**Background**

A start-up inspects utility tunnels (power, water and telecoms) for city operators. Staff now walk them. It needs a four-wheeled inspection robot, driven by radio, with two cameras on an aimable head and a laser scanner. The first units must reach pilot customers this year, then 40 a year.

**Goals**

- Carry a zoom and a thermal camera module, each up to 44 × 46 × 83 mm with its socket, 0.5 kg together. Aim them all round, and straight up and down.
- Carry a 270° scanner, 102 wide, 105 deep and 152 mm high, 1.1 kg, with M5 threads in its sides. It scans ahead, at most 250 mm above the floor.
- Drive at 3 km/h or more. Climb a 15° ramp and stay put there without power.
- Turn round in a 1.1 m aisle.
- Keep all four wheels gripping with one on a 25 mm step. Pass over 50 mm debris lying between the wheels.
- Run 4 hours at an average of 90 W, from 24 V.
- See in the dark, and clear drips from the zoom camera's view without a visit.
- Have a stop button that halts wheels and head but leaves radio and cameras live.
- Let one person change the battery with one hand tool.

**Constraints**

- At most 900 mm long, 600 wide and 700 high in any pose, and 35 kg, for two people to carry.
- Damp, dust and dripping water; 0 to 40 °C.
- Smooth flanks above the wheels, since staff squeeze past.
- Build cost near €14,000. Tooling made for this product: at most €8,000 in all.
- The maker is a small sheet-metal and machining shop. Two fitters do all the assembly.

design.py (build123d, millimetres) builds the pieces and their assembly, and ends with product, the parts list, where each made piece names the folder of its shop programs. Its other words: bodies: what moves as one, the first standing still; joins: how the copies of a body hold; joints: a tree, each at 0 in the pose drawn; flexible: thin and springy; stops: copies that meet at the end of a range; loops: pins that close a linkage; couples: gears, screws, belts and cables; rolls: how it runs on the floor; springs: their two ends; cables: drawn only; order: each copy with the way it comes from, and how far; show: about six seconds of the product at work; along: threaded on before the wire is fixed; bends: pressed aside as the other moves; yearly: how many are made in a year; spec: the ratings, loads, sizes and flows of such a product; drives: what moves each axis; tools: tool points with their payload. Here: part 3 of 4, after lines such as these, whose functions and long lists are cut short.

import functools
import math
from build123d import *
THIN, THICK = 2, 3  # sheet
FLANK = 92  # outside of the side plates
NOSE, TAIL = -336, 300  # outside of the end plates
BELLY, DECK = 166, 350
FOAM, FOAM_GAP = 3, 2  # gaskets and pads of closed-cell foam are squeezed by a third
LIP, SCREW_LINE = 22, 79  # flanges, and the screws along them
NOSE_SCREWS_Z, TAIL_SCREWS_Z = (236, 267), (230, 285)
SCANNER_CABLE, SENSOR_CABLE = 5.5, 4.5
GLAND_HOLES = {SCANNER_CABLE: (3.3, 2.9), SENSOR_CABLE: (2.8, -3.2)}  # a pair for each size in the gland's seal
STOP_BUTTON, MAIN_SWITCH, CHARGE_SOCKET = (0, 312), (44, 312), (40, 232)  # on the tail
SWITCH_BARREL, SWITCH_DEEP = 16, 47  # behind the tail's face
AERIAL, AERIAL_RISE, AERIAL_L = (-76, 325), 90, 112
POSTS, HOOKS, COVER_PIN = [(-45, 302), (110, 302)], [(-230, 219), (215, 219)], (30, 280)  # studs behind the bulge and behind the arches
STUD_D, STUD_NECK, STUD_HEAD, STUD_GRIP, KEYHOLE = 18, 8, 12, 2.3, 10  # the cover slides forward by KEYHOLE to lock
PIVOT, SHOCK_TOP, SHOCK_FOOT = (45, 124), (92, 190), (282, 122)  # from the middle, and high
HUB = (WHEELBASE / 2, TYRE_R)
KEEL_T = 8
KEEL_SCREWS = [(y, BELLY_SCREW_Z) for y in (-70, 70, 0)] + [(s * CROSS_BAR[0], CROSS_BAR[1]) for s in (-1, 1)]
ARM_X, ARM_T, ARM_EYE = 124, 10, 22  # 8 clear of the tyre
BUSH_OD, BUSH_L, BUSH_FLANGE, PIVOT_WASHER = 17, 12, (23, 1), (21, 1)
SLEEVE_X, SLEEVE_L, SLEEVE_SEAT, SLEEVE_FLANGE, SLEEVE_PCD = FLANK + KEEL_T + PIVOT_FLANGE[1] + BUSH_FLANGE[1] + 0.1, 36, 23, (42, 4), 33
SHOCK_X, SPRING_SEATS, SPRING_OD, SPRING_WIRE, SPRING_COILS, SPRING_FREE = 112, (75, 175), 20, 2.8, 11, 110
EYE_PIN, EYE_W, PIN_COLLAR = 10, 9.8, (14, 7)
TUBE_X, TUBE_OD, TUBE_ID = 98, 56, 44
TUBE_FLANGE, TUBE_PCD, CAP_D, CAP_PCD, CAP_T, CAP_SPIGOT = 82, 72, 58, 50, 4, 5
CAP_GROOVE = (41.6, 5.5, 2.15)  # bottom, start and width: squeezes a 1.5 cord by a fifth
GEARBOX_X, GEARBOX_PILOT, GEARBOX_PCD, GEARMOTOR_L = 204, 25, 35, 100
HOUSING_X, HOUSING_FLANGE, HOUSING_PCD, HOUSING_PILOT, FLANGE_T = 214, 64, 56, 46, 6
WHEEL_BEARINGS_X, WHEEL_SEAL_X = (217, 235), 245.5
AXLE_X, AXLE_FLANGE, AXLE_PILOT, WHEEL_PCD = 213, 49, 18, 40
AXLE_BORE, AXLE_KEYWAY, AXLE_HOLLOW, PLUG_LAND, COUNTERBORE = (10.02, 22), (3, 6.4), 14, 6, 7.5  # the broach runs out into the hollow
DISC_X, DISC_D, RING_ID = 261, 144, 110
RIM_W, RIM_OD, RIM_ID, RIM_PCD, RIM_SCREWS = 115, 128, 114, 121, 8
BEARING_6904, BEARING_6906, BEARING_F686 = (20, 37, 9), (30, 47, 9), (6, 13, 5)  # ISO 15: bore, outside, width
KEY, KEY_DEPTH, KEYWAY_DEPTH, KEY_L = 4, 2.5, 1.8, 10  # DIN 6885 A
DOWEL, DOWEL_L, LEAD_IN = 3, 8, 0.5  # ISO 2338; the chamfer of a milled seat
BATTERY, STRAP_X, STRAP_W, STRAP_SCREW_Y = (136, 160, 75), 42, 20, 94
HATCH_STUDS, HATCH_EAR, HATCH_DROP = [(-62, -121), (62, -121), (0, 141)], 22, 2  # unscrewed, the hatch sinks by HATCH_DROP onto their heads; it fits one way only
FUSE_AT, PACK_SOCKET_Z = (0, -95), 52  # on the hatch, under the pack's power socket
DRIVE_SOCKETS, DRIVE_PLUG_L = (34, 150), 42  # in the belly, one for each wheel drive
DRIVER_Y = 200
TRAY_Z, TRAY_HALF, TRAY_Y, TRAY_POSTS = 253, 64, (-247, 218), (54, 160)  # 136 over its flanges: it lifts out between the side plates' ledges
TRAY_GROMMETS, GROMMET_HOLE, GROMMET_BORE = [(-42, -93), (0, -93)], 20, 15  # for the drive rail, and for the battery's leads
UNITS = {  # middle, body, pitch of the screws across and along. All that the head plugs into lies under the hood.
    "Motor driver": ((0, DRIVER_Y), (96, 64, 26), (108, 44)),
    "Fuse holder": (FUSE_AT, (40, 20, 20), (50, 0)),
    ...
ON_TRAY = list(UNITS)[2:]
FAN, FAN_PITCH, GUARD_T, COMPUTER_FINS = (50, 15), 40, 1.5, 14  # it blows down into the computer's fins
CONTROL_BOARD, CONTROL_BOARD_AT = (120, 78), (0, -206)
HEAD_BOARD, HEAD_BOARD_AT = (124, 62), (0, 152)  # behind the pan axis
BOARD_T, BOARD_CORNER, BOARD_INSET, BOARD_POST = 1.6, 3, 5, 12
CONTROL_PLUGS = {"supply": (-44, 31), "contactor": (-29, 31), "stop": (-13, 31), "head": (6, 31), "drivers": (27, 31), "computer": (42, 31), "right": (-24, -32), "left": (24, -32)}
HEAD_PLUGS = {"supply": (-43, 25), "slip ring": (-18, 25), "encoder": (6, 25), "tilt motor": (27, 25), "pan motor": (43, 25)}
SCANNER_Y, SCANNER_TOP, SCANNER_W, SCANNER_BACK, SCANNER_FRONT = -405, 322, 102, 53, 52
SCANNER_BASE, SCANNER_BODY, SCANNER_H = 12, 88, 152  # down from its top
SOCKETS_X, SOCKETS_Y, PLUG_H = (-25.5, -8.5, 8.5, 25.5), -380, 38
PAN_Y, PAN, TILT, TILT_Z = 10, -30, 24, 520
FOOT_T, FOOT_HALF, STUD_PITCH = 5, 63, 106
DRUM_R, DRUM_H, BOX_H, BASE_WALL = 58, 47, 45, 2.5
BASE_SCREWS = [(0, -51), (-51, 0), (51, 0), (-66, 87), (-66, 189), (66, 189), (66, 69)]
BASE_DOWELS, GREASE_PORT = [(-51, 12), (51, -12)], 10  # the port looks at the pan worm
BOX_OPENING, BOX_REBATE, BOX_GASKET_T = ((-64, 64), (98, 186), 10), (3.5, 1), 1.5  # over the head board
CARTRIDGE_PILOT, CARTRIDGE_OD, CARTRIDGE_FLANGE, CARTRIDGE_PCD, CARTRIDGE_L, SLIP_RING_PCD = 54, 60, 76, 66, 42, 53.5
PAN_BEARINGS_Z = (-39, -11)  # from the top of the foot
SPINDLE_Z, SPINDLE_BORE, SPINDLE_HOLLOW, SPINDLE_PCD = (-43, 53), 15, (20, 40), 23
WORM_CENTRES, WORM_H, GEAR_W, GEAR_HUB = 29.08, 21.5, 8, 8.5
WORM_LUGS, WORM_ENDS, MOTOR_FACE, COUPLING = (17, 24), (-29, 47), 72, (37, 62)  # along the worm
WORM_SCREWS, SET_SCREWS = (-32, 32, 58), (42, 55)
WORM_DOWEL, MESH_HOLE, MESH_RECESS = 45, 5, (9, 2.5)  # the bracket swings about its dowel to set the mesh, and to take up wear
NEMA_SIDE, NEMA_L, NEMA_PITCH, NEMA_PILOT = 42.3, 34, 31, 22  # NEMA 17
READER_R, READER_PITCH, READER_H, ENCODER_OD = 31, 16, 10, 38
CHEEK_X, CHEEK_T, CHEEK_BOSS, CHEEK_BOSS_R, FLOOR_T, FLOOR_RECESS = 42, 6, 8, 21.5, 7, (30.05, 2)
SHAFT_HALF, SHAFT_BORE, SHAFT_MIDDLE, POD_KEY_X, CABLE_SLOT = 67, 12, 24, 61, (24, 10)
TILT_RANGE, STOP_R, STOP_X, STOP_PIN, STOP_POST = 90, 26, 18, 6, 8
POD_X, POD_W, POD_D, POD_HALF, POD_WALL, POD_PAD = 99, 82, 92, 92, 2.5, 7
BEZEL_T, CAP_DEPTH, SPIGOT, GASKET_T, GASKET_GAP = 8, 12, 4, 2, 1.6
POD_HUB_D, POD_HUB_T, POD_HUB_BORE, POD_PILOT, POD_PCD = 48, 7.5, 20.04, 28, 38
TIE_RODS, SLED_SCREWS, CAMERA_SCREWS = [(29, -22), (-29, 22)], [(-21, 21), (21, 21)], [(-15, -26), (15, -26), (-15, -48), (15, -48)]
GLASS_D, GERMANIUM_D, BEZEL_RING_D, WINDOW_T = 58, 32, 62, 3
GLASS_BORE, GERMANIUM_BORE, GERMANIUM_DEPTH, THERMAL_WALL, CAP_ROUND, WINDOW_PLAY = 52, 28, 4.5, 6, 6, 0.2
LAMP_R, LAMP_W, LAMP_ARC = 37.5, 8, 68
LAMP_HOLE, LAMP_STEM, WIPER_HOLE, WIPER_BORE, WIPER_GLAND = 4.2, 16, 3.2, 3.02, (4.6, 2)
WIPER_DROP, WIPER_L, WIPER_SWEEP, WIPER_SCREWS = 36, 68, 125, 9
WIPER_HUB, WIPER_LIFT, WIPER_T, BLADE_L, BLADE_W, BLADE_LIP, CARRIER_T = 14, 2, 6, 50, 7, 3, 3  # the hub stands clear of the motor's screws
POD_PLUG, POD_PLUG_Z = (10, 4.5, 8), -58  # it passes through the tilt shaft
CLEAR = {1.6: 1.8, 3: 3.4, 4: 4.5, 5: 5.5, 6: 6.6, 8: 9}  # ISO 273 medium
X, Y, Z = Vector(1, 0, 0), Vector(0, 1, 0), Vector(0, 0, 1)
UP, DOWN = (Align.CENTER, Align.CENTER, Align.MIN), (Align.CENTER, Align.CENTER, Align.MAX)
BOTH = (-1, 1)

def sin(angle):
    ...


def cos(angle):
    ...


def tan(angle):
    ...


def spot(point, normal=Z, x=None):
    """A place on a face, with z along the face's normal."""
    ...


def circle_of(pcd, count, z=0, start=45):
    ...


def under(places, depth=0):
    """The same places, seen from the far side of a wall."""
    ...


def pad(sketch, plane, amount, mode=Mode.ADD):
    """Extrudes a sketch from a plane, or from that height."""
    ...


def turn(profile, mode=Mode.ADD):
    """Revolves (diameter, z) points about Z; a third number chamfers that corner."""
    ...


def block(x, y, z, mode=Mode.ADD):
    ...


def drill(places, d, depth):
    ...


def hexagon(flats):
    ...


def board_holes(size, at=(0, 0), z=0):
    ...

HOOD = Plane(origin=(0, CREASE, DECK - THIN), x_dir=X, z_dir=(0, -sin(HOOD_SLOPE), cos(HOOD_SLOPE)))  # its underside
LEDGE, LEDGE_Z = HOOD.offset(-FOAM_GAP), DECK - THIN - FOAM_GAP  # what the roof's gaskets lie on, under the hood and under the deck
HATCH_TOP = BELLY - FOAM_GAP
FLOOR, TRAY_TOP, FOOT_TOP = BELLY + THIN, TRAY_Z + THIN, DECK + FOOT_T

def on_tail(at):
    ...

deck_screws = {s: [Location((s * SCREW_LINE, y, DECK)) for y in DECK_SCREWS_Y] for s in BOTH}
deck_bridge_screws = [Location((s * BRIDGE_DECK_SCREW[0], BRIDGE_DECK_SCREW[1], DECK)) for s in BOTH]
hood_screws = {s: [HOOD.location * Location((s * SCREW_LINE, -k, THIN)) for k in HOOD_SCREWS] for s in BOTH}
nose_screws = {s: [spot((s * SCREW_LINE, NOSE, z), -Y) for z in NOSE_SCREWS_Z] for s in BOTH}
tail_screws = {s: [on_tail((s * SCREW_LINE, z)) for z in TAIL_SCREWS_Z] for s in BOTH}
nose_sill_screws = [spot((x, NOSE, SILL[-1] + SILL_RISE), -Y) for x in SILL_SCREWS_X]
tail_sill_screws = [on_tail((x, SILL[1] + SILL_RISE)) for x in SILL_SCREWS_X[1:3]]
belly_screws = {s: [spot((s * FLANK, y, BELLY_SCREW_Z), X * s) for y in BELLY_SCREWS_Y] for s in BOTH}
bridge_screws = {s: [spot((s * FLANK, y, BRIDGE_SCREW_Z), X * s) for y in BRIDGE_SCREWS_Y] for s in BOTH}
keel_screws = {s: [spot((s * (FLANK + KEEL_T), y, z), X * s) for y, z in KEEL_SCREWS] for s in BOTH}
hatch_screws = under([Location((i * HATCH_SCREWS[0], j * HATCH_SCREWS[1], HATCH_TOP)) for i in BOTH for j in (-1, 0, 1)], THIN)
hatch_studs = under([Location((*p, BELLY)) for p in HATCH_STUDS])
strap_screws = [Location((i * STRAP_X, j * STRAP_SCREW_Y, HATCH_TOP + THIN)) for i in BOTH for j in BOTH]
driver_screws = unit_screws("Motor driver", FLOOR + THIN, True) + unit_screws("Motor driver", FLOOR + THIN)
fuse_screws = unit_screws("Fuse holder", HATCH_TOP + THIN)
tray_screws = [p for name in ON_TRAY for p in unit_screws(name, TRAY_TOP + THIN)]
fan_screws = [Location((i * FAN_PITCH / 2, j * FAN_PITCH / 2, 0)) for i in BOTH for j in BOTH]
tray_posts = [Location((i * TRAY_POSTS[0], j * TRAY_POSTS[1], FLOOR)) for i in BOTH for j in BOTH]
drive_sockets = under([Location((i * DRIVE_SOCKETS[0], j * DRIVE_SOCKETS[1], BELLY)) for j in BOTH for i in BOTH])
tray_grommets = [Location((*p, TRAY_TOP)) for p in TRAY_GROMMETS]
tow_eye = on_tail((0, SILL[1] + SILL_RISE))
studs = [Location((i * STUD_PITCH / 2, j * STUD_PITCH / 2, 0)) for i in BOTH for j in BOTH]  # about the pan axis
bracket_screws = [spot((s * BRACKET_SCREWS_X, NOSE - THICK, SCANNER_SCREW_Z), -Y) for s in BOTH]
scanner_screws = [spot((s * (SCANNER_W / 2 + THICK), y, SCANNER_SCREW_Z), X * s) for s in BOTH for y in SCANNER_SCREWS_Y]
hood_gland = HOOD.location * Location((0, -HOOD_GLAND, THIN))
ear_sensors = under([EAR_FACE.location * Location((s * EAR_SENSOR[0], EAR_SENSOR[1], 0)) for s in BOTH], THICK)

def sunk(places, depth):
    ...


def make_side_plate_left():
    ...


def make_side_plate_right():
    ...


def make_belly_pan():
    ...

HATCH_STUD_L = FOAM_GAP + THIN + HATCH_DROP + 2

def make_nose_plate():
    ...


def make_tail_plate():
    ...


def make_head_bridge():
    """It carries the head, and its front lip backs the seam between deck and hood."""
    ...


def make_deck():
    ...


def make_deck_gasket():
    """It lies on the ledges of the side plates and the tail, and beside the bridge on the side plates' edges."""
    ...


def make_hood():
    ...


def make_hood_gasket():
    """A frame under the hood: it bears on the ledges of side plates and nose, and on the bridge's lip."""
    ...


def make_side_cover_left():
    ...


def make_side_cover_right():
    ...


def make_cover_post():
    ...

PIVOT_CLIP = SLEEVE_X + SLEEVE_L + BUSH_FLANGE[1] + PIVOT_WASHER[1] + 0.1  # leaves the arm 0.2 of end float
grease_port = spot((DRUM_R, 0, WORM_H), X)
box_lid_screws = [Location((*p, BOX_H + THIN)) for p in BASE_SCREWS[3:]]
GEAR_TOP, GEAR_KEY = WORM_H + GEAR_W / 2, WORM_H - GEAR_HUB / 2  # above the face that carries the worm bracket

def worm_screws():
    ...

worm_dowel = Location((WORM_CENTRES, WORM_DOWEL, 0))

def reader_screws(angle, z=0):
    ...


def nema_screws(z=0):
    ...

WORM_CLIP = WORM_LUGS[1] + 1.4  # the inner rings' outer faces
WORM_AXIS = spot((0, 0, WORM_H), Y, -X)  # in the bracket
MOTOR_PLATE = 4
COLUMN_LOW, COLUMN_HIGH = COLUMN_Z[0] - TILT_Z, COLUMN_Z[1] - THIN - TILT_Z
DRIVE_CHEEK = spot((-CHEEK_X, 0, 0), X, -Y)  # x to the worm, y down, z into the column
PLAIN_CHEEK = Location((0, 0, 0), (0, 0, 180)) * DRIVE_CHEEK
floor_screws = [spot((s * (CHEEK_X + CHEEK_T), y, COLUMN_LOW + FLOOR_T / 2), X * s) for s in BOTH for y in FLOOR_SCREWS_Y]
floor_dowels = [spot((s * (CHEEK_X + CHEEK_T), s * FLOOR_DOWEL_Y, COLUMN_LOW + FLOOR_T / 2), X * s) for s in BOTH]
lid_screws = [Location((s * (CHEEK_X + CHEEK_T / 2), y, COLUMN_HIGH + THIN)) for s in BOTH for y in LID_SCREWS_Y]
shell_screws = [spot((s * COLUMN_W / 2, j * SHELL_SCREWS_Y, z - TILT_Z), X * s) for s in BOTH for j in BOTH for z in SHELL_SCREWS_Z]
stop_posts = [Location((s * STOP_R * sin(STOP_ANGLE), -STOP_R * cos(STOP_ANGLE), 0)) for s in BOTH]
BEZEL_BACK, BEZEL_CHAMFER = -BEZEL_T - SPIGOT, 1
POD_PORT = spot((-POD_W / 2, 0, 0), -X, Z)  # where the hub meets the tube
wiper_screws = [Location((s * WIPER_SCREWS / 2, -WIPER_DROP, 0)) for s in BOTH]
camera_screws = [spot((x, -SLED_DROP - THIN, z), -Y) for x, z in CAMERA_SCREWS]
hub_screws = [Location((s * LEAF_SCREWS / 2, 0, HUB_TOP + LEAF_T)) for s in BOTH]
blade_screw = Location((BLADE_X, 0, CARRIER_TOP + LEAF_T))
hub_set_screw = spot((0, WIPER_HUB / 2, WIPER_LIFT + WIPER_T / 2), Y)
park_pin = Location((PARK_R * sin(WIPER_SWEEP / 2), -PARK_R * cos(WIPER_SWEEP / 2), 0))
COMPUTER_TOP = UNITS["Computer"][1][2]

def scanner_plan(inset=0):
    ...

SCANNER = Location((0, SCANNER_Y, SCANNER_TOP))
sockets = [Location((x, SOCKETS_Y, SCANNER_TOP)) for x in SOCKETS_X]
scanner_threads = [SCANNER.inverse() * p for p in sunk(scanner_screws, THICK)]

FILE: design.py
def make_scanner_base():
    with BuildPart() as base:
        pad(scanner_plan(), 0, -SCANNER_BASE)
        fillet(base.edges().group_by(Axis.Z)[-1], 3)
        pad(scanner_plan(8), 0, -1, Mode.SUBTRACT)
        block((-36, 36), (SOCKETS_Y - SCANNER_Y - 10, SOCKETS_Y - SCANNER_Y + 10), (-1, 0))
    return base.part


def make_scanner_housing():
    with BuildPart() as housing:
        pad(scanner_plan(), -SCANNER_BASE, SCANNER_BASE - SCANNER_BODY)
        fillet(housing.edges().group_by(Axis.Z)[0], 2)
        drill(scanner_threads, 5, 9)
        drill(under([Location()], SCANNER_BODY), 12.06, 20)
        block((-6, 6), (-SCANNER_FRONT, 2 - SCANNER_FRONT), (-SCANNER_BODY, 16 - SCANNER_BODY), Mode.SUBTRACT)  # display
        drill([spot((x, -SCANNER_FRONT, z), -Y) for x, z in ((-9, -53), (0, -51), (9, -53), (8, -61))], 5, 0.6)  # status lamps
    return housing.part


def make_scanner_hood():
    top = -SCANNER_BODY
    with BuildPart() as hood:
        turn([(64, top), (84, top), (84, top - 3), (72, top - 3), (86, top - 33), (90, top - 33, 0.8), (90, top - 50), (88, top - 51), (90, top - 52), (90, 2 - SCANNER_H, 2), (60, -SCANNER_H), (0, -SCANNER_H),
              (0, 6 - SCANNER_H), (80, 6 - SCANNER_H), (80, top - 33), (64, top - 3)])
        block((-5.9, 5.9), (0.1 - SCANNER_FRONT, 2 - SCANNER_FRONT), (top - 2, top + 15.9))
        block((-5.9, 5.9), (0.1 - SCANNER_FRONT, -38), (top - 2, top))
    return hood.part


def make_scanner_mirror():
    top = -SCANNER_BODY
    with BuildPart() as rotor:
        turn([(0, top + 19.9), (12, top + 19.9), (12, top - 2), (40, top - 2), (40, top - 46), (0, top - 46)])
        with Locations(Location((0, 0, top - 25), (45, 0, 0))):
            Box(60, 70, 40, align=UP, mode=Mode.SUBTRACT)
        turn([(0, top + 19.9), (12, top + 19.9), (12, top - 2), (40, top - 2), (40, top - 4), (0, top - 4)])
        block((-8, 8), (14, 18), (top - 10, top - 3))
    return rotor.part


def make_scanner_socket():  # IEC 61076-2-101, M12
    with BuildPart() as socket:
        pad(hexagon(14), 0, 3)
        turn([(0, 3), (12, 3), (12, 11, 0.5), (0, 11)])
    return socket.part


def make_socket_cap():
    with BuildPart() as cap:
        turn([(12, 0), (15, 0, 0.5), (15, 11, 1), (5, 11), (5, 14), (0, 14), (0, 8), (12, 8)])
    return cap.part


def make_plug_nut():
    with BuildPart() as nut:
        turn([(12, 0), (15, 0, 0.5), (15, 11, 0.5), (0, 11), (0, 8), (12, 8)])
    return nut.part


def make_plug_body():
    with BuildPart() as plug:
        turn([(0, 11), (14.5, 11, 1), (14.5, 25), (10.5, 30), (10, PLUG_H, 0.8), (0, PLUG_H)])
    return plug.part


def make_slip_ring():
    with BuildPart() as stator:
        turn([(12.06, 0), (CARTRIDGE_OD, 0), (CARTRIDGE_OD, -3), (25, -3), (25, -38, 1), (0, -38), (0, -30), (12.06, -30)])
        drill(circle_of(SLIP_RING_PCD, 3, 0, 0), CLEAR[3], 3)
    return stator.part


def make_slip_ring_rotor():
    with BuildPart() as rotor:
        turn([(0, -29.9), (12, -29.9), (12, 1), (SPINDLE_HOLLOW[0] - 0.04, 1), (SPINDLE_HOLLOW[0] - 0.04, 12, 0.5), (0, 12)])
    return rotor.part


# ================================================================ assembly: each copy's place, its body, and its step in the order
PLACES, BODIES, JOINS, STEPS = {}, {"frame": []}, [], [[]]
AT = Location()


def place(name, places, body="frame"):
    """Notes copies of a piece and gives their names."""
    known = PLACES.setdefault(name, [])
    names = [f"{name}-{len(known) + k + 1}" for k in range(len(places))]
    known += places
    BODIES.setdefault(body, []).extend(names)
    return names


def step(names, way=None, travel=40):
    STEPS[-1].append({"put": names, **({"from": [round(v, 5) for v in way], "travel": travel} if way is not None and STEPS[-1] else {})})


def along(at, axis=Z):
    return (at * Location(axis)).position - at.position


def put(name, places, body="frame", way=Z, travel=40, to=None, by="press"):
    """Fits copies, each from the side that way names in its own coordinates. to, by: the copy that they are joined to, and how."""
    places = places if isinstance(places, list) else [places]
    names = place(name, places, body)
    ways = [tuple(round(v, 5) + 0 for v in along(p, way)) for p in places]
    for w in dict.fromkeys(ways):
        step([n for n, v in zip(names, ways) if v == w], w, travel)
    JOINS.extend([n, to, by] for n in names if to)
    return names[0]


def put_round(name, at, moves):
    """Fits one copy that comes round a corner; the moves lead from its place outward."""
    STEPS[-1].append({"put": place(name, [at]), "path": [list(move) for move in moves]})


def put_wrapped(name, at, how, body="frame"):
    """Fits a ring that is opened or tied round what is there."""
    STEPS[-1].append({"put": place(name, [at], body), "in_place": how})


def put_unit(parts, at, way=Z, travel=40):
    """Fits the (piece, body) parts of one bought unit together."""
    names = [place(name, [at], body)[0] for name, body in parts]
    step(names, along(at, way), travel)
    return names


def put_bearing(size, at, housing, housing_body, shaft_body, way):
    outer, inner = put_unit([(f"Bearing {size} outer", housing_body), (f"Bearing {size} inner", shaft_body)], at, way, 60)
    JOINS.append([outer, housing, "press"])
    return inner


def begin():
    """Starts a group that is built aside."""
    STEPS.append([])


def finish(name, way=None, travel=None, path=None):
    """Ends the group, and fits it from one side or along a path."""
    steps = STEPS.pop()
    STEPS[-1].append({"group": name, "steps": steps})
    STEPS[-1].append({"put": ["@" + name], **({"path": path} if path else {"from": [round(v, 5) for v in way], "travel": travel})})


def lift(z, at=AT):
    return at * Location((0, 0, z))


def flip(z, at=AT):
    return at * Location((0, 0, z), (180, 0, 0))


def on(at, places):
    return [at * p for p in places]


def clinch(d, screws, depth, sheet):
    put(f"Clinch nut M{d}", under(screws, depth), travel=6, to=sheet)


# Every screw is set with medium threadlocker, which also seals the tapped holes that go through.
# What comes off for service (hood, roof, hatch, side covers) shuts on a foam gasket. The joints that stay shut (belly, side plates, nose, tail and their bend reliefs,
# the deck on the bridge, the hub drives, the head) have a bead of sealant; it isn't drawn or listed
# ---- Hull
belly = put("Belly pan", AT)
clinch(4, belly_screws[-1] + belly_screws[1] + tail_sill_screws, 2 * THIN, belly)
clinch(4, hatch_screws, 2 * THIN + FOAM_GAP, belly)
clinch(4, hatch_studs, THIN, belly)
clinch(4, nose_sill_screws, THICK + THIN, belly)
clinch(5, keel_screws[-1][:3] + keel_screws[1][:3], KEEL_T + 2 * THIN, belly)
clinch(3, driver_screws, 2 * THIN, belly)
put("Hatch gasket", AT, way=-Z, to=belly, by="glue")
put("Hatch stud", hatch_studs)
put("Screw M4x12", sunk(hatch_studs, -HATCH_STUD_L))
put("Drive socket", drive_sockets)
put("Socket nut", under(drive_sockets, THIN))
put("Motor driver", [Location((0, s * DRIVER_Y, FLOOR)) for s in BOTH], travel=200)
put("Screw M3x6", driver_screws)
put("Tray post", tray_posts, travel=100)
put("Screw M4x8", under(tray_posts, THIN))
put("Rubber buffer", sunk(tray_posts, FLOOR + 15 - TRAY_Z))

for s, side in zip(BOTH, ("right", "left")):
    begin()
    plate = put(f"Side plate {side}", AT)
    clinch(4, deck_screws[s][:2] + hood_screws[s][1:2], 2 * THIN + FOAM_GAP, plate)
    clinch(4, tail_screws[s], 2 * THIN, plate)
    clinch(4, nose_screws[s], THICK + THIN, plate)
    finish(f"{side} side", X * s, 100)
    put("Screw M4x8", belly_screws[s])
    put("Suspension plate", spot((s * FLANK, 0, 0), X * s, Y * s))
    if s < 0:
        put("Cross bar", [spot((0, y, z), X) for y, z in KEEL_SCREWS[3:]], travel=200)
    put("Screw M5x16", keel_screws[s])

# ---- Running gear
CORNERS = {f"{end} {side}": (sx, sy) for sy, end in zip(BOTH, ("front", "rear")) for sx, side in zip(BOTH, ("right", "left"))}

for (corner, (sx, sy)), socket in zip(CORNERS.items(), drive_sockets):
    arm, wheel, out = f"{corner} arm", f"{corner} wheel", X * sx
    hub, pivot, top, foot = [spot((0, sy * y, z), out, Y * sy) for y, z in (HUB, PIVOT, SHOCK_TOP, SHOCK_FOOT)]
    put("Pivot pin", lift(FLANK + KEEL_T, pivot), travel=20)
    put("Washer M8", flip(FLANK, pivot), travel=10)
    put("Screw M8x20", flip(FLANK - 1.6, pivot), travel=25)
    begin()
    tube = put("Motor tube", lift(ARM_X + ARM_T, hub), arm)
    _, shaft = put_unit([("Gearmotor", arm), ("Gearmotor shaft", wheel)], lift(GEARBOX_X, hub), -Z, 150)
    put("Cap screw M4x10", on(hub, circle_of(GEARBOX_PCD, 4, HOUSING_X - 6.4)), arm)
    put("Key 3x3x16", lift(GEARBOX_X + 19, hub) * spot((3.2, 0, 0), X, Z), wheel, to=shaft)
    begin()
    housing = put("Bearing housing", lift(HOUSING_X, hub), arm)
    rings = [put_bearing(6904, lift(WHEEL_BEARINGS_X[1], hub), housing, arm, wheel, Z)]
    put("Wheel seal", flip(WHEEL_SEAL_X + 7, hub), arm, -Z, to=housing)
    axle = put("Axle", lift(DISC_X, hub), wheel, travel=70)  # a tube through the empty seat backs the inner ring
    put("Wheel spacer", lift(WHEEL_BEARINGS_X[0] + BEARING_6904[2], hub), wheel, -Z)
    rings.append(put_bearing(6904, lift(WHEEL_BEARINGS_X[0], hub), housing, arm, wheel, -Z))  # pushed on both rings at once
    put("Axle plug", lift(AXLE_X + AXLE_BORE[1], hub), wheel, to=axle)
    JOINS.extend([ring, axle, "press"] for ring in rings)
    put_wrapped("Circlip 20", lift(WHEEL_BEARINGS_X[0] - 1.2, hub), "opened", wheel)
    finish(f"{corner} axle", out, 40)
    put("Cap screw M3x12", on(hub, circle_of(HOUSING_PCD, 6, HOUSING_X + FLANGE_T, 0)), arm, travel=70)
    begin()
    put("Swing arm", spot((sx * (ARM_X + ARM_T / 2), sy * HUB[0], HUB[1]), X * sy, Y * sy), arm)
    sleeve = put("Pivot sleeve", lift(SLEEVE_X, pivot), arm, -Z)
    put("Cap screw M4x12", under(on(pivot, circle_of(SLEEVE_PCD, 4, ARM_X - SLEEVE_FLANGE[1]))), arm)
    put("Pivot bush", [flip(SLEEVE_X, pivot), lift(SLEEVE_X + SLEEVE_L, pivot)], arm, to=sleeve)
    finish(f"{corner} lever", -out, 60)
    put("Cap screw M4x16", on(hub, circle_of(TUBE_PCD, 4, ARM_X + ARM_T + FLANGE_T)), arm, travel=140)
    begin()
    put("Motor cap", lift(TUBE_X - CAP_T, hub), arm)
    put_wrapped("Cap ring", lift(TUBE_X - CAP_T + CAP_GROOVE[1] + CAP_GROOVE[2] / 2, hub), "opened", arm)  # stretched over the spigot
    finish(f"{corner} cap", -out, 40)
    put("Cap screw M3x10", under(on(hub, circle_of(CAP_PCD, 4, TUBE_X - CAP_T))), arm)
    put("Motor gland", flip(TUBE_X - CAP_T, hub), arm)
    finish(f"{corner} drive", out, 200)
    put("Pivot washer", lift(PIVOT_CLIP - PIVOT_WASHER[1], pivot), travel=20)
    put_wrapped("Circlip 15", lift(PIVOT_CLIP, pivot), "opened")
    put("Drive plug", socket, travel=20)
    eye = Vector(sx * SHOCK_X, sy * SHOCK_TOP[0], SHOCK_TOP[1])
    strut = spot(eye, Vector(sx * SHOCK_X, sy * SHOCK_FOOT[0], SHOCK_FOOT[1]) - eye, X)
    begin()
    _, rod = put_unit([("Shock body", f"{corner} shock"), ("Shock rod", f"{corner} rod")], strut)
    put("Bump stop", strut, f"{corner} rod", to=rod)
    put("Shock spring", lift(SPRING_SEATS[0], strut), f"{corner} shock", travel=120)
    put("Shock eye", strut, f"{corner} rod")
    pins = [(lift(FLANK + KEEL_T, top), "frame"), (flip(ARM_X, foot), arm)]
    for at, body in pins:
        put("Shock pin", at, body, -Z, 25)
    finish(f"{corner} strut", along(strut), 220)
    for at, body in pins:
        put("Washer M6", lift(PIN_COLLAR[1] + EYE_W + 0.4, at), body, travel=10)
        put("Screw M6x30", lift(PIN_COLLAR[1] + EYE_W + 2, at), body)

for corner, (sx, sy) in CORNERS.items():
    wheel, hub = f"{corner} wheel", spot((0, sy * HUB[0], HUB[1]), X * sx, Y * sy)
    begin()
    rim = put("Rim", lift(DISC_X - RIM_W, hub), wheel)
    tyre, _ = put_unit([("Tyre", wheel), ("Tyre insert", wheel)], spot((sx * (DISC_X - RIM_W / 2), sy * HUB[0], HUB[1]), X, Y), Z, 130)
    JOINS.append([tyre, rim, "glue"])
    put("Inner ring", flip(DISC_X - RIM_W, hub), wheel)
    put("Screw M3x8", under(on(hub, circle_of(RIM_PCD, RIM_SCREWS, DISC_X - RIM_W - THIN, 22.5))), wheel)
    put("Outer disc", lift(DISC_X, hub), wheel)
    put("Screw M3x10", on(hub, circle_of(RIM_PCD, RIM_SCREWS, DISC_X + THICK, 22.5)), wheel)
    finish(f"{corner} tyre", X * sx, 140)
    put("Screw M5x10", on(hub, circle_of(WHEEL_PCD, 4, DISC_X + THICK)), wheel)

# ---- Nose, tail and electronics
begin()
nose = put("Nose plate", AT)
clinch(5, bracket_screws, 2 * THICK, nose)
clinch(4, hood_screws[-1][2:] + hood_screws[1][2:], THIN + FOAM_GAP + THICK, nose)
put("Range sensor", ear_sensors)
put("Sensor nut", under(ear_sensors, THICK))
finish("nose", -Y, 80)
put("Screw M4x8", nose_screws[-1] + nose_screws[1] + nose_sill_screws)
begin()
tail = put("Tail plate", AT)
clinch(4, deck_screws[-1][2:] + deck_screws[1][2:], 2 * THIN + FOAM_GAP, tail)
for name, at, nut in (("Stop button", STOP_BUTTON, "Switch nut"), ("Main switch", MAIN_SWITCH, "Switch nut"), ("Charge socket", CHARGE_SOCKET, "Socket nut"), ("Aerial", AERIAL, "Aerial nut")):
    put(name, on_tail(at), travel=50)
    put(nut, flip(-THIN, on_tail(at)), travel=50)
put("Charge cap", on_tail(CHARGE_SOCKET))
put("Stop contacts", on_tail(STOP_BUTTON), way=-Z)
put("Switch contacts", on_tail(MAIN_SWITCH), way=-Z)
finish("tail", Y, 80)
put("Screw M4x8", tail_sill_screws)
put("Tow eye", tow_eye)  # a stopped robot is hauled or lifted by it
for name, z in (("Washer M6", 0), ("Head nut", 1.6)):
    put_round(name, flip(-2 * THIN - z, tow_eye), [(0, -50, 0), (0, 0, 200)])
begin()
tray = put("Electronics tray", AT)
clinch(3, tray_screws, 2 * THIN, tray)
put("Grommet", tray_grommets, travel=10)
put("Board standoff", board_holes(CONTROL_BOARD, CONTROL_BOARD_AT, TRAY_Z), way=-Z, to=tray)
for unit in ON_TRAY:
    put(unit, Location((*UNITS[unit][0], TRAY_TOP)), travel=60)
put("Screw M3x6", tray_screws)
FAN_AT = Location((*UNITS["Computer"][0], TRAY_TOP + COMPUTER_TOP))
put("Fan", FAN_AT)
put("Fan guard", lift(FAN[1], FAN_AT))
put("Cap screw M3x25", sunk(on(FAN_AT, fan_screws), -FAN[1] - GUARD_T))
put("Control board", Location((*CONTROL_BOARD_AT, TRAY_Z + BOARD_POST)))
put("Screw M3x6", board_holes(CONTROL_BOARD, CONTROL_BOARD_AT, TRAY_Z + BOARD_POST + BOARD_T))
finish("electronics", Z, 120)
put("Screw M4x6", sunk(tray_posts, FLOOR - TRAY_TOP))

# ---- Roof: deck, bridge and head go on and come off as one, and their leads are plugged in through the open hood
begin()
deck = put("Deck", AT)
put("Deck gasket", AT, way=-Z, to=deck, by="glue")
begin()
bridge = put("Head bridge", AT)
clinch(4, bridge_screws[-1] + bridge_screws[1] + deck_bridge_screws, THIN + THICK, bridge)
clinch(4, hood_screws[-1][:1] + hood_screws[1][:1], THIN + FOAM_GAP + THICK, bridge)
put("Head stud", on(Location((0, PAN_Y, DECK - THIN - THICK)), studs), way=-Z, to=bridge)
put("Seam tape", LEDGE.location, to=bridge, by="glue")
finish("bridge", -Z, 60)
put("Deck screw", deck_bridge_screws)

# ---- Head
BASE = Location((0, PAN_Y, FOOT_TOP))
SPINDLE = BASE * Location((0, 0, 0), (0, 0, PAN))
COLUMN = Location((0, PAN_Y, TILT_Z), (0, 0, PAN))
CRADLE = COLUMN * Location((0, 0, 0), (-TILT, 0, 0))
SHAFT = CRADLE * spot((0, 0, 0), X, -Y)
PODS = {s: CRADLE * Location((s * POD_X, 0, 0), (90, 0, 0)) for s in BOTH}
POD_SOCKETS = {s: pod * spot((-s * (POD_W / 2 - POD_PAD - POD_PLUG[1] / 2 - 1), 0, POD_PLUG_Z), -Y, Z) for s, pod in PODS.items()}  # on the thick wall, a finger's length from the cap


def worm_drive(name, face, plate, body, thickness):
    """Builds and greases a worm drive, slides it into mesh on the face of that plate, dowels it, and screws it tight where its play is least."""
    at = face * Location((WORM_CENTRES, 0, 0))
    axis, turning = at * WORM_AXIS, f"{name} worm"
    begin()
    bracket = put("Worm bracket", at, body)
    worm = put("Worm", axis, turning, travel=120)
    for end in (axis, flip(0, axis)):
        JOINS.append([put_bearing("F686", lift(WORM_LUGS[1] - 4, end), bracket, body, turning, Z), worm, "press"])
        put("Worm clip", lift(WORM_CLIP, end) * Location((0, 0, 0), (0, 0, -90 if end is axis else 90)), turning, -X, 15)
    put("Coupling", axis, turning, travel=50)
    put_unit([("Stepper", body), ("Stepper shaft", turning)], axis * Location((0, 0, MOTOR_FACE), (0, 180, 0)), -Z)
    put("Cap screw M3x8", on(axis, under(nema_screws(MOTOR_FACE - MOTOR_PLATE))), body, travel=12)
    put("Set screw M3x5", [axis * spot((0, r + 4.5, z), Y) for r, z in zip((3, 2.5), SET_SCREWS)], turning, travel=12)
    finish(f"{name} drive", along(face, X), 60)
    put("Dowel", lift(-FOOT_T, face * worm_dowel), body, -Z, to=plate)
    put("Screw M4x10", under(on(face, worm_screws()), thickness - MESH_RECESS[1]), body)
    return axis


begin()
foot = put("Head foot", BASE)
put("Board standoff", on(BASE, board_holes(HEAD_BOARD, HEAD_BOARD_AT, -FOOT_T)), way=-Z, to=foot)
begin()
cartridge = put("Pan cartridge", BASE)
rings = [put_bearing(6906, lift(PAN_BEARINGS_Z[1], SPINDLE), cartridge, "frame", "pan", Z)]
spindle = put("Pan spindle", SPINDLE, "pan", travel=70)
put("Pan spacer", lift(PAN_BEARINGS_Z[0] + BEARING_6906[2], SPINDLE), "pan", -Z)
rings.append(put_bearing(6906, lift(PAN_BEARINGS_Z[0], SPINDLE), cartridge, "frame", "pan", -Z))
JOINS.extend([ring, spindle, "press"] for ring in rings)
put_wrapped("Circlip 30", lift(PAN_BEARINGS_Z[0] - 1.5, SPINDLE), "opened", "pan")
finish("pan bearings", -Z, 80)
put("Countersunk M4x12", on(BASE, circle_of(CARTRIDGE_PCD, 4)))
put("Pan encoder ring", lift(1, SPINDLE), "pan", travel=60, to=spindle, by="glue")
put("Encoder reader", BASE * Location((0, 0, 0), (0, 0, 180)), way=X)
put("Cap screw M3x14", on(BASE, reader_screws(180, READER_H)))
put("Key 4x4x10", SPINDLE * spot((15 - KEY_DEPTH, 0, GEAR_KEY), X, Z), "pan", travel=10, to=spindle)
put("Pan wheel", lift(WORM_H, SPINDLE), "pan", travel=60)
put_wrapped("Circlip 30", lift(GEAR_TOP, SPINDLE), "opened", "pan")
PAN_WORM = worm_drive("pan", BASE, foot, "frame", FOOT_T)
put("Dowel", on(BASE, [Location((*p, -FOOT_T)) for p in BASE_DOWELS]), to=foot)
base = put("Head base", BASE, travel=70)
put("Grease plug", lift(-0.5, BASE * grease_port))
put("Pan seal", flip(DRUM_H, BASE), way=-Z, to=base)
put("Countersunk M3x12", under(on(BASE, [Location(p) for p in BASE_SCREWS]), FOOT_T))
put("Head board", BASE * Location((*HEAD_BOARD_AT, BOARD_POST - FOOT_T)), travel=60)
put("Screw M3x6", on(BASE, board_holes(HEAD_BOARD, HEAD_BOARD_AT, BOARD_POST - FOOT_T + BOARD_T)), travel=60)
put("Box gasket", lift(BOX_H - BOX_REBATE[1], BASE))
put("Box lid", BASE)
put("Screw M3x8", on(BASE, box_lid_screws))
SLIP_RING = lift(-FOOT_T - CARTRIDGE_L, BASE)
_, rotor = put_unit([("Slip ring", "frame"), ("Slip ring rotor", "pan")], SLIP_RING, -Z)
JOINS.append([rotor, spindle, "glue"])  # a spot of silicone takes it round
put("Screw M3x8", under(on(SLIP_RING, circle_of(SLIP_RING_PCD, 3, -3, 0))))
floor = put("Column floor", lift(COLUMN_LOW, COLUMN), "pan")
put("Countersunk M3x10", on(COLUMN, circle_of(SPINDLE_PCD, 6, COLUMN_LOW + FLOOR_T, 0)), "pan")
put("Cable bush", lift(COLUMN_LOW + FLOOR_T, COLUMN), "pan", to=floor)


def cheek_with_bearing(name, at):
    cheek = put(name, at, "pan")
    put("Tilt seal", lift(-CHEEK_T, at), "pan", -Z, to=cheek)
    return cheek, put_bearing(6904, lift(CHEEK_BOSS - BEARING_6904[2], at), cheek, "pan", "tilt", Z)


begin()
drive_cheek, drive_ring = cheek_with_bearing("Drive cheek", COLUMN * DRIVE_CHEEK)
begin()
shaft = put("Tilt shaft", SHAFT, "tilt")
put("Key 4x4x10", SHAFT * spot((10 - KEY_DEPTH, 0, GEAR_KEY - CHEEK_X), X, Z), "tilt", travel=10, to=shaft)
put("Tilt wheel", lift(WORM_H - CHEEK_X, SHAFT), "tilt", -Z, 70)
put("Shim ring", lift(CHEEK_BOSS - CHEEK_X, SHAFT), "tilt", -Z)
put("Stop pin", SHAFT * spot((0, -SHAFT_BORE / 2 - 0.5, STOP_X), -Y), "tilt", to=shaft)
put("Tilt encoder ring", lift(CHEEK_X - 18.5, SHAFT), "tilt", travel=60, to=shaft, by="glue")
finish("tilt shaft", along(SHAFT), 90)
TILT_WORM = worm_drive("tilt", COLUMN * DRIVE_CHEEK, drive_cheek, "pan", CHEEK_T)
begin()
PLAIN = COLUMN * PLAIN_CHEEK
cheek, plain_ring = cheek_with_bearing("Plain cheek", PLAIN)
put("Stop post", sunk(on(PLAIN, stop_posts), CHEEK_T), "pan", to=cheek)
put("Reader spacer", on(PLAIN, reader_screws(90)), "pan")
put("Encoder reader", PLAIN * Location((0, 0, 10), (0, 0, 90)), "pan")
put("Cap screw M3x25", on(PLAIN, reader_screws(90, 10 + READER_H)), "pan")
finish("plain cheek", along(SHAFT), 70)
JOINS.extend([ring, shaft, "press"] for ring in (drive_ring, plain_ring))
finish("tilt frame", Z, 60)
for at, side in zip(floor_dowels, (drive_cheek, cheek)):
    put("Dowel", lift(-DOWEL_L, COLUMN * at), "pan", to=side)
put("Countersunk M3x12", on(COLUMN, floor_screws), "pan")
# The slip ring's two pod leads are drawn through the tilt shaft, plugs first, before the shells go on.
put("Column shell", [COLUMN, COLUMN * Location((0, 0, 0), (0, 0, 180))], "pan", -Y, 70)
put("Screw M3x8", on(COLUMN, shell_screws), "pan")
put("Column lid", COLUMN, "pan")
put("Screw M3x8", on(COLUMN, lid_screws), "pan")

for s, pod in PODS.items():
    sleeve = pod * Location((0, 0, 0), (0, 0, 90 - 90 * s))  # its thick wall faces the column
    port, face = flip(0, sleeve * POD_PORT), lift(POD_HALF, pod)
    sled, back = lift(BEZEL_BACK, face), lift(-POD_HALF, pod)
    put("Key 4x4x10", SHAFT * spot((10 - KEY_DEPTH, 0, s * POD_KEY_X), X, Z), "tilt", travel=10, to=shaft)
    begin()
    tube = put("Pod tube", sleeve, "tilt")
    socket = put("Pod socket", POD_SOCKETS[s], "tilt", -X, 60, to=tube, by="glue")
    put("Pod hub", port, "tilt", -Z)
    put("Countersunk M4x14", under(on(port, circle_of(POD_PCD, 4)), POD_HUB_T), "tilt")
    finish(f"pod {s + 2}", along(port), 60)
    put("Set screw M4x12", port * spot((-22, 0, -POD_HUB_T / 2), -X), "tilt", travel=20)
    begin()
    if s < 0:
        bezel = put("Camera bezel", face, "tilt")
        put("Glass window", lift(-WINDOW_T, face), "tilt", to=bezel, by="glue")
        put("Infrared lamp", face, "tilt")
        put("Lamp nut", flip(BEZEL_BACK, face * Location((0, LAMP_R, 0))), "tilt")
        WIPER = face * Location((0, -WIPER_DROP, 0))
        put("Wiper ring", lift(WIPER_GLAND[1] - WINDOW_T - 0.6, WIPER), "tilt", -Z)
        put_unit([("Wiper motor", "tilt"), ("Wiper shaft", "wiper")], lift(-WINDOW_T, WIPER), -Z)
        put("Cap screw M1.6x5", on(face, wiper_screws), "tilt")
        begin()
        hub = put("Wiper hub", WIPER, "wiper")
        put("Park pin", lift(0.4, WIPER * park_pin), "wiper", -Z, to=hub)
        put("Wiper arm", WIPER, "wiper")
        put_unit([("Blade carrier", "wiper"), ("Wiper blade", "wiper")], WIPER, -Z)
        put("Cap screw M1.6x3", on(WIPER, [*hub_screws, blade_screw]), "wiper")
        finish("wiper", along(face), 20)
        put("Set screw M3x5", lift(6 - WIPER_HUB / 2, WIPER * hub_set_screw), "wiper", travel=10)
    else:
        bezel = put("Thermal bezel", face, "tilt")
        put("Germanium window", lift(-GERMANIUM_DEPTH, face), "tilt", to=bezel, by="glue")
    put("Pod gasket", lift(-BEZEL_T - GASKET_GAP / 2, face), "tilt", -Z)
    put("Tie rod", under(on(sled, [Location(p) for p in TIE_RODS])), "tilt")
    put("Camera sled", sled, "tilt", -Z, 180)
    put("Screw M3x8", under(on(sled, [Location(p) for p in SLED_SCREWS]), THIN), "tilt")
    put("Zoom camera" if s < 0 else "Thermal camera", sled, "tilt", -Z, 180)
    put("Screw M3x6", on(sled, camera_screws), "tilt", travel=10)
    finish(f"optics {s + 2}", along(face), 190)
    put("Pod plug", POD_SOCKETS[s], "tilt", travel=10, to=socket)
    put("Pod gasket", lift(CAP_DEPTH + GASKET_GAP / 2, back), "tilt", -Z)
    put("Pod cap", back, "tilt", -Z)
    put("Countersunk M3x25", under(on(back, [Location(p) for p in TIE_RODS])), "tilt")
finish("head", Z, 120)
for name, z in (("Washer M6", 0), ("Head nut", 1.6)):
    for stud in studs:
        put_round(name, lift(z, BASE * stud), [(0, 0, 24), (5 * stud.position.X, 0, 0)])
finish("roof", Z, 120)
put("Screw M4x8", bridge_screws[-1] + bridge_screws[1])
put("Deck screw", deck_screws[-1] + deck_screws[1])

# ---- Hood and scanner
begin()
hood = put("Hood", HOOD.location)
put("Hood gasket", HOOD.location, way=-Z, to=hood, by="glue")
put("Hood gland", hood_gland)
put("Gland nut", flip(-THIN, hood_gland))
finish("hood", HOOD.z_dir, 60)
put("Deck screw", hood_screws[-1] + hood_screws[1])
put("Scanner bracket", AT, way=-Y)
put("Screw M5x10", bracket_screws, travel=20)
parts = [place(f"Scanner {part}", [SCANNER], "mirror" if part == "mirror" else "frame")[0] for part in ("base", "housing", "hood", "mirror")]
step(parts + place("Scanner socket", sockets), -Y, 120)
put("Screw M5x10", scanner_screws)
put("Socket cap", sunk(sockets[1:3], -3))
put_unit([("Power plug nut", "frame"), ("Power plug", "frame")], lift(3, sockets[0]))
put_unit([("Network plug nut", "frame"), ("Network plug", "frame")], lift(3, sockets[3]))

# ---- What comes off for service goes on last: the side covers, and the battery on its hatch
for s, side in zip(BOTH, ("right", "left")):
    begin()
    cover = put(f"Side cover {side}", AT)
    for name, points in (("Cover post", POSTS), ("Cover hook", HOOKS), ("Cover pin", [COVER_PIN])):
        for y, z in points:
            stud = put(name, spot((s * FLANK, y, z), X * s), way=-Z, travel=70, to=cover, by="glue")
            put("Keyhole washer", spot((s * (FLANK + FOAM_GAP - FOAM), y, z), X * s), way=-Z, to=stud, by="glue")
    finish(f"{side} cover", path=[[0, KEYHOLE, 0], [25 * s, 0, 0], [0, 0, 10], [200 * s, 0, 0]])
    put("Cover stop", spot((s * SCREW_LINE, TAIL, sum(TAIL_SCREWS_Z) / 2), Y, X * s))
    put("Screw M4x10", sunk(tail_screws[s], -THIN))
begin()
hatch = put("Battery hatch", AT)
clinch(4, strap_screws, 2 * THIN, hatch)
clinch(3, fuse_screws, 2 * THIN, hatch)
put("Fuse holder", Location((*FUSE_AT, HATCH_TOP)))
put("Screw M3x6", fuse_screws)
pack = put("Battery", lift(HATCH_TOP), travel=100)
put("Battery pad", [Location((s * STRAP_X, 0, HATCH_TOP + BATTERY[2])) for s in BOTH], to=pack, by="glue")
put("Battery strap", [Location((s * STRAP_X, 0, HATCH_TOP)) for s in BOTH], travel=100)
put("Screw M4x6", strap_screws)
finish("battery", path=[[0, 0, 0.2 - HATCH_DROP], [0, KEYHOLE, 0], [0, 0, -100]])
put("Screw M4x10", hatch_screws)


def copies(name, piece):
    return [at * piece for at in PLACES[name]]


# ================================================================ wiring
RED, BLACK_WIRE, GREY, GREEN, DARK, ORANGE = "red rubber", "black rubber", "#7f98ac rubber", "#46c8a0 rubber", "#2c3458 rubber", "#e08a2c rubber"


def cable(d, finish, *way):
    """A cable past corners, each rounded as widely as its legs allow; a corner in line holds it straight. A name or a Location among them gives the body or the frame of the corners that follow."""
    body, at, bodies, corners = "frame", AT, [], []
    for item in way:
        if isinstance(item, str):
            body = item
        elif isinstance(item, Location):
            at = item
        else:
            bodies.append(body)
            corners.append((at * Location(item)).position)
    legs = [b - a for a, b in zip(corners, corners[1:])]
    ways = [leg.normalized() for leg in legs]
    turns = [0, *(tan(a.get_angle(b) / 2) for a, b in zip(ways, ways[1:])), 0]
    through = [(bodies[0], corners[0], ways[0])]
    for k in range(1, len(legs)):
        if turns[k] < 1e-6:
            through.append((bodies[k], corners[k], ways[k]))
            continue
        r = min(12 * d, *(0.98 * legs[j].length / (turns[j] + turns[j + 1]) for j in (k - 1, k)))
        before, after, corner = ways[k - 1], ways[k], corners[k]
        crown = corner + (after - before).normalized() * r * (math.hypot(1, turns[k]) - 1)
        through += [(bodies[k], corner - before * r * turns[k], before), (bodies[k], crown, (before + after).normalized()), (bodies[k], corner + after * r * turns[k], after)]
    through.append((bodies[-1], corners[-1], ways[-1]))
    through = [p for p, q in zip(through, through[1:]) if p is through[0] or (q[1] - p[1]).length > d / 2] + through[-1:]
    return {"d": d, "finish": finish, "through": [[name, [round(v, 2) for v in p], [round(v, 4) for v in heading]] for name, p, heading in through]}


def above(end, z):
    return end[0], end[1], z


def rise(end, z):
    """Straight up from a terminal to that height."""
    return end, above(end, z)


def lead(d, finish, start, end, z, *via):
    """An arch between two terminals that face up."""
    return cable(d, finish, *rise(start, z), *(above(p, z) for p in via), *rise(end, z)[::-1])


def terminal(unit, x, strip=0, end=1):
    """On a unit's front (-1) or rear (1) terminal strip."""
    (across, y), (_, length, high), _ = UNITS[unit]
    return across + x, end * y + strip * (length / 2 - 7), high + {"Motor driver": FLOOR, "Fuse holder": HATCH_TOP}.get(unit, TRAY_TOP)


def control(plug):
    x, y = CONTROL_PLUGS[plug]
    return CONTROL_BOARD_AT[0] + x, CONTROL_BOARD_AT[1] + y, TRAY_Z + BOARD_POST + BOARD_T


def head(plug):
    x, y = HEAD_PLUGS[plug]
    return HEAD_BOARD_AT[0] + x, PAN_Y + HEAD_BOARD_AT[1] + y, DECK + BOARD_POST + BOARD_T


def rotor_lead(angle):
    """From the slip ring's rotor up the pan spindle."""
    x, y = 4.4 * cos(angle), 4.4 * sin(angle)
    return "pan", COLUMN, (x, y, FOOT_TOP - FOOT_T - CARTRIDGE_L + 12 - TILT_Z), (x, y, COLUMN_LOW + 20)


def gland_way(d, side, below, over):
    """Through its own hole in the seal; above it, the two cables of a size close up."""
    x, y = GLAND_HOLES[d]
    return hood_gland, (side * x, y, -below), (side * x, y, 13), (side * (d + 0.1) / 2, y, over), AT


def grommet_way(k, dx, dy, below, over):
    x, y = TRAY_GROMMETS[k]
    return (x + dx, y + dy, below), (x + dx, y + dy, over)


def pod_lead(side, across, straight):
    """Out of the back of a pod's socket."""
    return POD_SOCKETS[side], (across, 0, -POD_PLUG[2]), (across, 0, -straight)


def tie(name, pair, k):
    """Round two cables, at the first one's point of that number."""
    _, a, heading = pair[0]["through"][k]
    b = min((p for _, p, _ in pair[1]["through"]), key=lambda p: math.dist(a, p))
    put_wrapped(name, spot((Vector(a) + Vector(b)) / 2, heading, -X), "tied")


PACK_END, PACK_Z, SLIP_RING_Z = BATTERY[1] / 2 + 1, HATCH_TOP + PACK_SOCKET_Z, 279
PLUG_TOP, SWITCH_BACK, CORE = SCANNER_TOP + 3 + PLUG_H, TAIL - SWITCH_DEEP, 4.5  # CORE: a single core of 4 mm2
SCANNER_ARC = [(-256, 388), (-318, 411)]  # the two scanner cables run side by side over these corners, the sensor cables over the next
SENSOR_ARC = [(-275, 384), (-335, 366), (-345.5, 322)]

# Supply: the 24 V 20 Ah pack feeds the 30 A fuse beside its socket, then the main switch and the fused bus bar, in 4 mm2 single cores.
# Drive rail, 24 V, 16 A rated and 29 A peak, 4 mm2 throughout: bus bar, the contactor's first pole, two dual drivers. A hybrid cable takes three phases, Hall and encoder signals
#   and the brake's two leads from a driver to its socket in the belly, and from the plug there to each gear motor.
# Head motor rail, 24 V, 1.5 A: control board, the contactor's second pole, head board. It feeds both stepper drivers (1.2 A a phase) and, at 12 V, the wiper's bridge and the lamp.
# The stop button's contact lies in series with the contactor's coil: pressing it cuts both motor rails, and the wheel brakes close. Computer, controllers and sensors stay on.
# 24 V, 0.5 A: the controllers on both boards; 5 V from them for the range sensors, both absolute encoders (SSI over RS-422 pairs) and the wiper's encoder. 24 V, 0.5 A: the scanner.
# 12 V, 6 A, from its converter: the computer and its fan, and both cameras through the slip ring. 5 V, 5 A, from its converter: the Ethernet switch and the radio.
# Signals: CAN from the control board to the drivers and the head board; serial and USB to the computer; Ethernet from the scanner, the cameras, the computer and the radio to the switch.
# Heat: the fan stirs the sealed hull's air through the computer's fins, and 40 W leave by its aluminium walls: the air runs about 13 K over the tunnel's, the computer 12 K more.
# The battery's leads lie in bights, so that the hatch comes down to the floor before they are unplugged; the pods' leads have bights for the whole tilt.
# A light lead with a plus and a minus, or with signals too, is drawn as one sheathed cable, and its crimped ends and keyed plugs are left out
scanner_cables = [
    cable(SCANNER_CABLE, GREY, *rise(terminal("Bus bar", 4, -1), 333), (-10, -65, 308), (0, -148, 279), *gland_way(SCANNER_CABLE, -1, 62, 40), *[(-2.8, *p) for p in SCANNER_ARC], (SOCKETS_X[0], SOCKETS_Y, 402), (SOCKETS_X[0], SOCKETS_Y, PLUG_TOP)),
    cable(SCANNER_CABLE, GREEN, *rise(terminal("Ethernet switch", 15, 1), 347), (33, -188, 310), *gland_way(SCANNER_CABLE, 1, 55, 40), *[(2.8, *p) for p in SCANNER_ARC], (SOCKETS_X[3], SOCKETS_Y, 392), (SOCKETS_X[3], SOCKETS_Y, PLUG_TOP)),
]
sensor_cables = [
    cable(SENSOR_CABLE, DARK, *rise(control("right"), 300), (-55, -210, 321), (-16, -183, 299), *gland_way(SENSOR_CABLE, -1, 78, 42), *[(-2.3, *p) for p in SENSOR_ARC], (-2.3, -345.5, 201), (-35, -350, 169), ear_sensors[0], (50, 1, -42), (0, 0, -42), (0, 0, -18)),
    cable(SENSOR_CABLE, DARK, *rise(control("left"), 296), (40, -201, 305), (23, -188, 290), *gland_way(SENSOR_CABLE, 1, 50, 42), *[(2.3, *p) for p in SENSOR_ARC], (2.3, -345.5, 200), (30, -340, 168), ear_sensors[1], (-50, 0, -42), (0, 0, -42), (0, 0, -18)),
]

cables = scanner_cables + sensor_cables + [
    cable(CORE, RED, (11, -PACK_END, PACK_Z), *rise(terminal("Fuse holder", 11), PACK_Z)[::-1]),
    cable(CORE, RED, *rise(terminal("Fuse holder", -14), 218), (-63, -205, 226), (21, -191, 245), *grommet_way(1, -3.5, 0, 238, 272), (70, 9, 301), (62, 192, 304), (MAIN_SWITCH[0] + 10, 213, MAIN_SWITCH[1]), (MAIN_SWITCH[0] + 10, SWITCH_BACK, MAIN_SWITCH[1])),
    cable(CORE, RED, (MAIN_SWITCH[0] - 10, SWITCH_BACK, MAIN_SWITCH[1]), (MAIN_SWITCH[0] - 10, 237, MAIN_SWITCH[1]), (-20, 175, 296), (-39, 85, 315), *rise(terminal("Bus bar", -10, 1), 284)[::-1]),
    cable(CORE, BLACK_WIRE, (-2, -PACK_END, PACK_Z), (-2, -204, PACK_Z), (29, -198, 227), *grommet_way(1, 3.5, 0, 222, 301), *rise(terminal("Bus bar", 10, -1), 298)[::-1]),
    cable(4, BLACK_WIRE, (0, PACK_END, PACK_Z), (0, 201, PACK_Z), (-9, 195, 246), (-4, 140, 236), (33, 159, 231), (CHARGE_SOCKET[0], 248, CHARGE_SOCKET[1]), (CHARGE_SOCKET[0], TAIL - 14, CHARGE_SOCKET[1])),
    lead(CORE, RED, terminal("Bus bar", -10, -1), terminal("Contactor", -13, -1), 310),
    cable(CORE, RED, *rise(terminal("Contactor", -4, 1), 335), *grommet_way(0, -3.3, 2, 226, 287)[::-1], *rise(terminal("Motor driver", -20, 1, -1), 226)[::-1]),
    cable(CORE, BLACK_WIRE, *rise(terminal("Bus bar", -3, -1), 314), *grommet_way(0, 3.3, 2, 222, 319)[::-1], *rise(terminal("Motor driver", -12, 1, -1), 235)[::-1]),
    lead(CORE, RED, terminal("Motor driver", -20, -1, -1), terminal("Motor driver", -20, 1), 223, (-69, -176), (-76, 145)),
    lead(CORE, BLACK_WIRE, terminal("Motor driver", -12, -1, -1), terminal("Motor driver", -12, 1), 229, (-73, -188), (-77, 85)),
    cable(3, GREY, *rise(control("drivers"), 296), *grommet_way(0, 0, -4, 241, 280)[::-1], *rise(terminal("Motor driver", 14, 1, -1), 222)[::-1]),
    lead(3, GREY, terminal("Motor driver", 22, 1, -1), terminal("Motor driver", 22, -1), 217, (71, -104), (80, 56)),
    lead(3.5, BLACK_WIRE, terminal("Bus bar", -3, 1), terminal("Converter 12 V", -16, 1), 286, (-56, -18), (-58, -83)),
    lead(3.5, BLACK_WIRE, terminal("Bus bar", 10, 1), terminal("Converter 5 V", -14, 1), 286, (-6, -10)),
    lead(4, BLACK_WIRE, terminal("Bus bar", 3, 1), control("supply"), 291, (-55, -20), (-56, -140)),
    lead(4, BLACK_WIRE, control("contactor"), terminal("Contactor", 12, -1), 308),
    cable(3.5, BLACK_WIRE, *rise(control("stop"), 279), (18, -99, 316), (50, 17, 308), (50, 166, 307), (STOP_BUTTON[0], 231, STOP_BUTTON[1]), (STOP_BUTTON[0], SWITCH_BACK, STOP_BUTTON[1])),
    lead(3, ORANGE, control("computer"), terminal("Computer", 45, -1), 314, (52, -100)),
    lead(3, GREY, terminal("Inertial unit", 0), terminal("Computer", 35, -1), 309),
    lead(3.5, BLACK_WIRE, terminal("Converter 12 V", 14, -1), terminal("Computer", 25, -1), 310, (14, -66), (35, 6)),
    cable(2, RED, *rise(terminal("Computer", -44, 1), 306), FAN_AT, (-44, 0, FAN[1] / 2), (-FAN[0] / 2, 0, FAN[1] / 2)),
    cable(3, BLACK_WIRE, *rise(terminal("Converter 12 V", 16, 1), 290), (-8, -80, 284), (0, -30, SLIP_RING_Z), (0, PAN_Y - 12.5, SLIP_RING_Z)),
    lead(3, BLACK_WIRE, terminal("Converter 5 V", 16, -1), terminal("Ethernet switch", 5, 1), 287),
    lead(3, BLACK_WIRE, terminal("Converter 5 V", 16, 1), terminal("Radio", 15, 1), 287, (54, -1), (66, 147)),
    lead(4, GREEN, terminal("Radio", 14, -1), terminal("Ethernet switch", 15, -1), 291, (61, 163), (68, -103)),
    lead(4, GREEN, terminal("Computer", 15, -1), terminal("Ethernet switch", 4, -1), 316, (39, 18), (40, -87)),
    cable(4, GREEN, (0, PAN_Y + 12.5, SLIP_RING_Z), (0, 38, SLIP_RING_Z), (25, 35, 289), (30, 0, 292), *rise(terminal("Ethernet switch", -5, 1), 303)[::-1]),
    cable(4, GREEN, (12.5, PAN_Y, SLIP_RING_Z), (32, PAN_Y, SLIP_RING_Z), (24, -30, 294), *rise(terminal("Ethernet switch", -15, 1), 289)[::-1]),
    cable(2.5, BLACK_WIRE, *rise(terminal("Radio", -15, 1), 282), (AERIAL[0], 286, AERIAL[1]), (AERIAL[0], TAIL - 9, AERIAL[1])),
    cable(5, GREY, *rise(control("head"), 294), (-14, -90, 326), (-50, -10, 332), (-34, 50, 337), (-29, 105, 324), (-29, 105, 364), *rise(head("supply"), 384)[::-1]),
    cable(5, GREY, *rise(head("slip ring"), 382), (-19, 105, 382), (-19, 105, 335), (-31, 50, 319), (-30, PAN_Y, 294), (-12.5, PAN_Y, 294)),
    cable(3.5, BLACK_WIRE, *rise(head("tilt motor"), 380), (-24, 114, 365), (-24, 114, 333), (-6, 70, 328), (0, 44, 294), (0, PAN_Y + 12.5, 294)),
    cable(3.5, BLACK_WIRE, *rise(head("pan motor"), 376), BASE, (-2, 135, 26), (-12, 100.5, WORM_H), (WORM_CENTRES - NEMA_SIDE / 2 - 5, 100.5, WORM_H)),
    cable(3.5, GREY, *rise(head("encoder"), 372), BASE, (-8, 115, 37), (-8, 74, 24), (-27, 46, 4.5), (-27, 12, 4.5)),
    cable(3, BLACK_WIRE, *rotor_lead(210), (-8, 12, -79), (-20, 30, -76), (WORM_H - CHEEK_X, 28, -100.5), (WORM_H - CHEEK_X, NEMA_SIDE / 2 + 5 - WORM_CENTRES, -100.5)),
    cable(3, GREY, *rotor_lead(310), (27.5, 0, -60), (27.5, 0, -READER_R - 4.5)),
    cable(4, GREEN, *rotor_lead(120), (8, 34, -97), (33, 10, -47), (-23, 46, -42), "tilt", CRADLE, (-2, 34, 0), (-2, -1, 0), (-87, -1, 0), POD_SOCKETS[-1], (16, 14, 16), (0, 0, 18), (0, 0, POD_PLUG[2] / 2)),
    cable(3.2, GREEN, *rotor_lead(30), (26, 8, -99), (56, 19, -37), (-12, 46, -77), "tilt", CRADLE, (4, 40, 0), (4, -3, 0), (27, -3, 0), POD_SOCKETS[1], (59, -15, 1), (0, 0, 18), (0, 0, POD_PLUG[2] / 2)),
    cable(3.2, GREEN, "tilt", *pod_lead(-1, -3, 25), PODS[-1], (10, 16, -47), (0, 0, -29), (0, 0, 2)),
    cable(3.2, GREEN, "tilt", *pod_lead(1, 0, 20), PODS[1], (-1, 14, -37), (0, 0, -12), (0, 0, 18)),
    cable(2.4, BLACK_WIRE, "tilt", *pod_lead(-1, 0.5, 18), PODS[-1], (8, 11, -44), (8, -22, -20), (0, -WIPER_DROP, 31), (0, -WIPER_DROP, 58)),
    cable(1.6, RED, "tilt", *pod_lead(-1, 3.5, 15), PODS[-1], (0, LAMP_R, 55), (0, LAMP_R, POD_HALF - LAMP_STEM)),
]
for (corner, (sx, sy)), socket in zip(CORNERS.items(), drive_sockets):
    x, y, _ = socket.position
    cables.append(lead(6.5, BLACK_WIRE, terminal("Motor driver", 38 * sx, sy, sy), (x, y, BELLY + 10), 216))
    cables.append(cable(6.5, BLACK_WIRE, (x, y, BELLY - DRIVE_PLUG_L), (x, y, HUB[1]), f"{corner} arm", *[(sx * k, sy * HUB[0], HUB[1]) for k in (DRIVE_SOCKETS[0], TUBE_X - CAP_T - 22, GEARBOX_X - GEARMOTOR_L)]))
for k in (-11, -7, -6, -5):
    tie("Cable tie", scanner_cables, k)
for k in (-19, -17):
    tie("Small cable tie", sensor_cables, k)


if __name__ == "__main__":
    assembly = Compound(children=[
        *copies("Belly pan", make_belly_pan()),  # Belly pan
        *copies("Side plate left", make_side_plate_left()),  # Side plate left
        *copies("Side plate right", make_side_plate_right()),  # Side plate right
        *copies("Nose plate", make_nose_plate()),  # Nose plate
        *copies("Tail plate", make_tail_plate()),  # Tail plate
        *copies("Head bridge", make_head_bridge()),  # Head bridge
        *copies("Deck", make_deck()),  # Deck
        *copies("Hood", make_hood()),  # Hood
        *copies("Deck gasket", make_deck_gasket()),  # Deck gasket
        *copies("Hood gasket", make_hood_gasket()),  # Hood gasket
        *copies("Side cover left", make_side_cover_left()),  # Side cover left
        *copies("Side cover right", make_side_cover_right()),  # Side cover right
        *copies("Cover post", make_cover_post()),  # Cover post
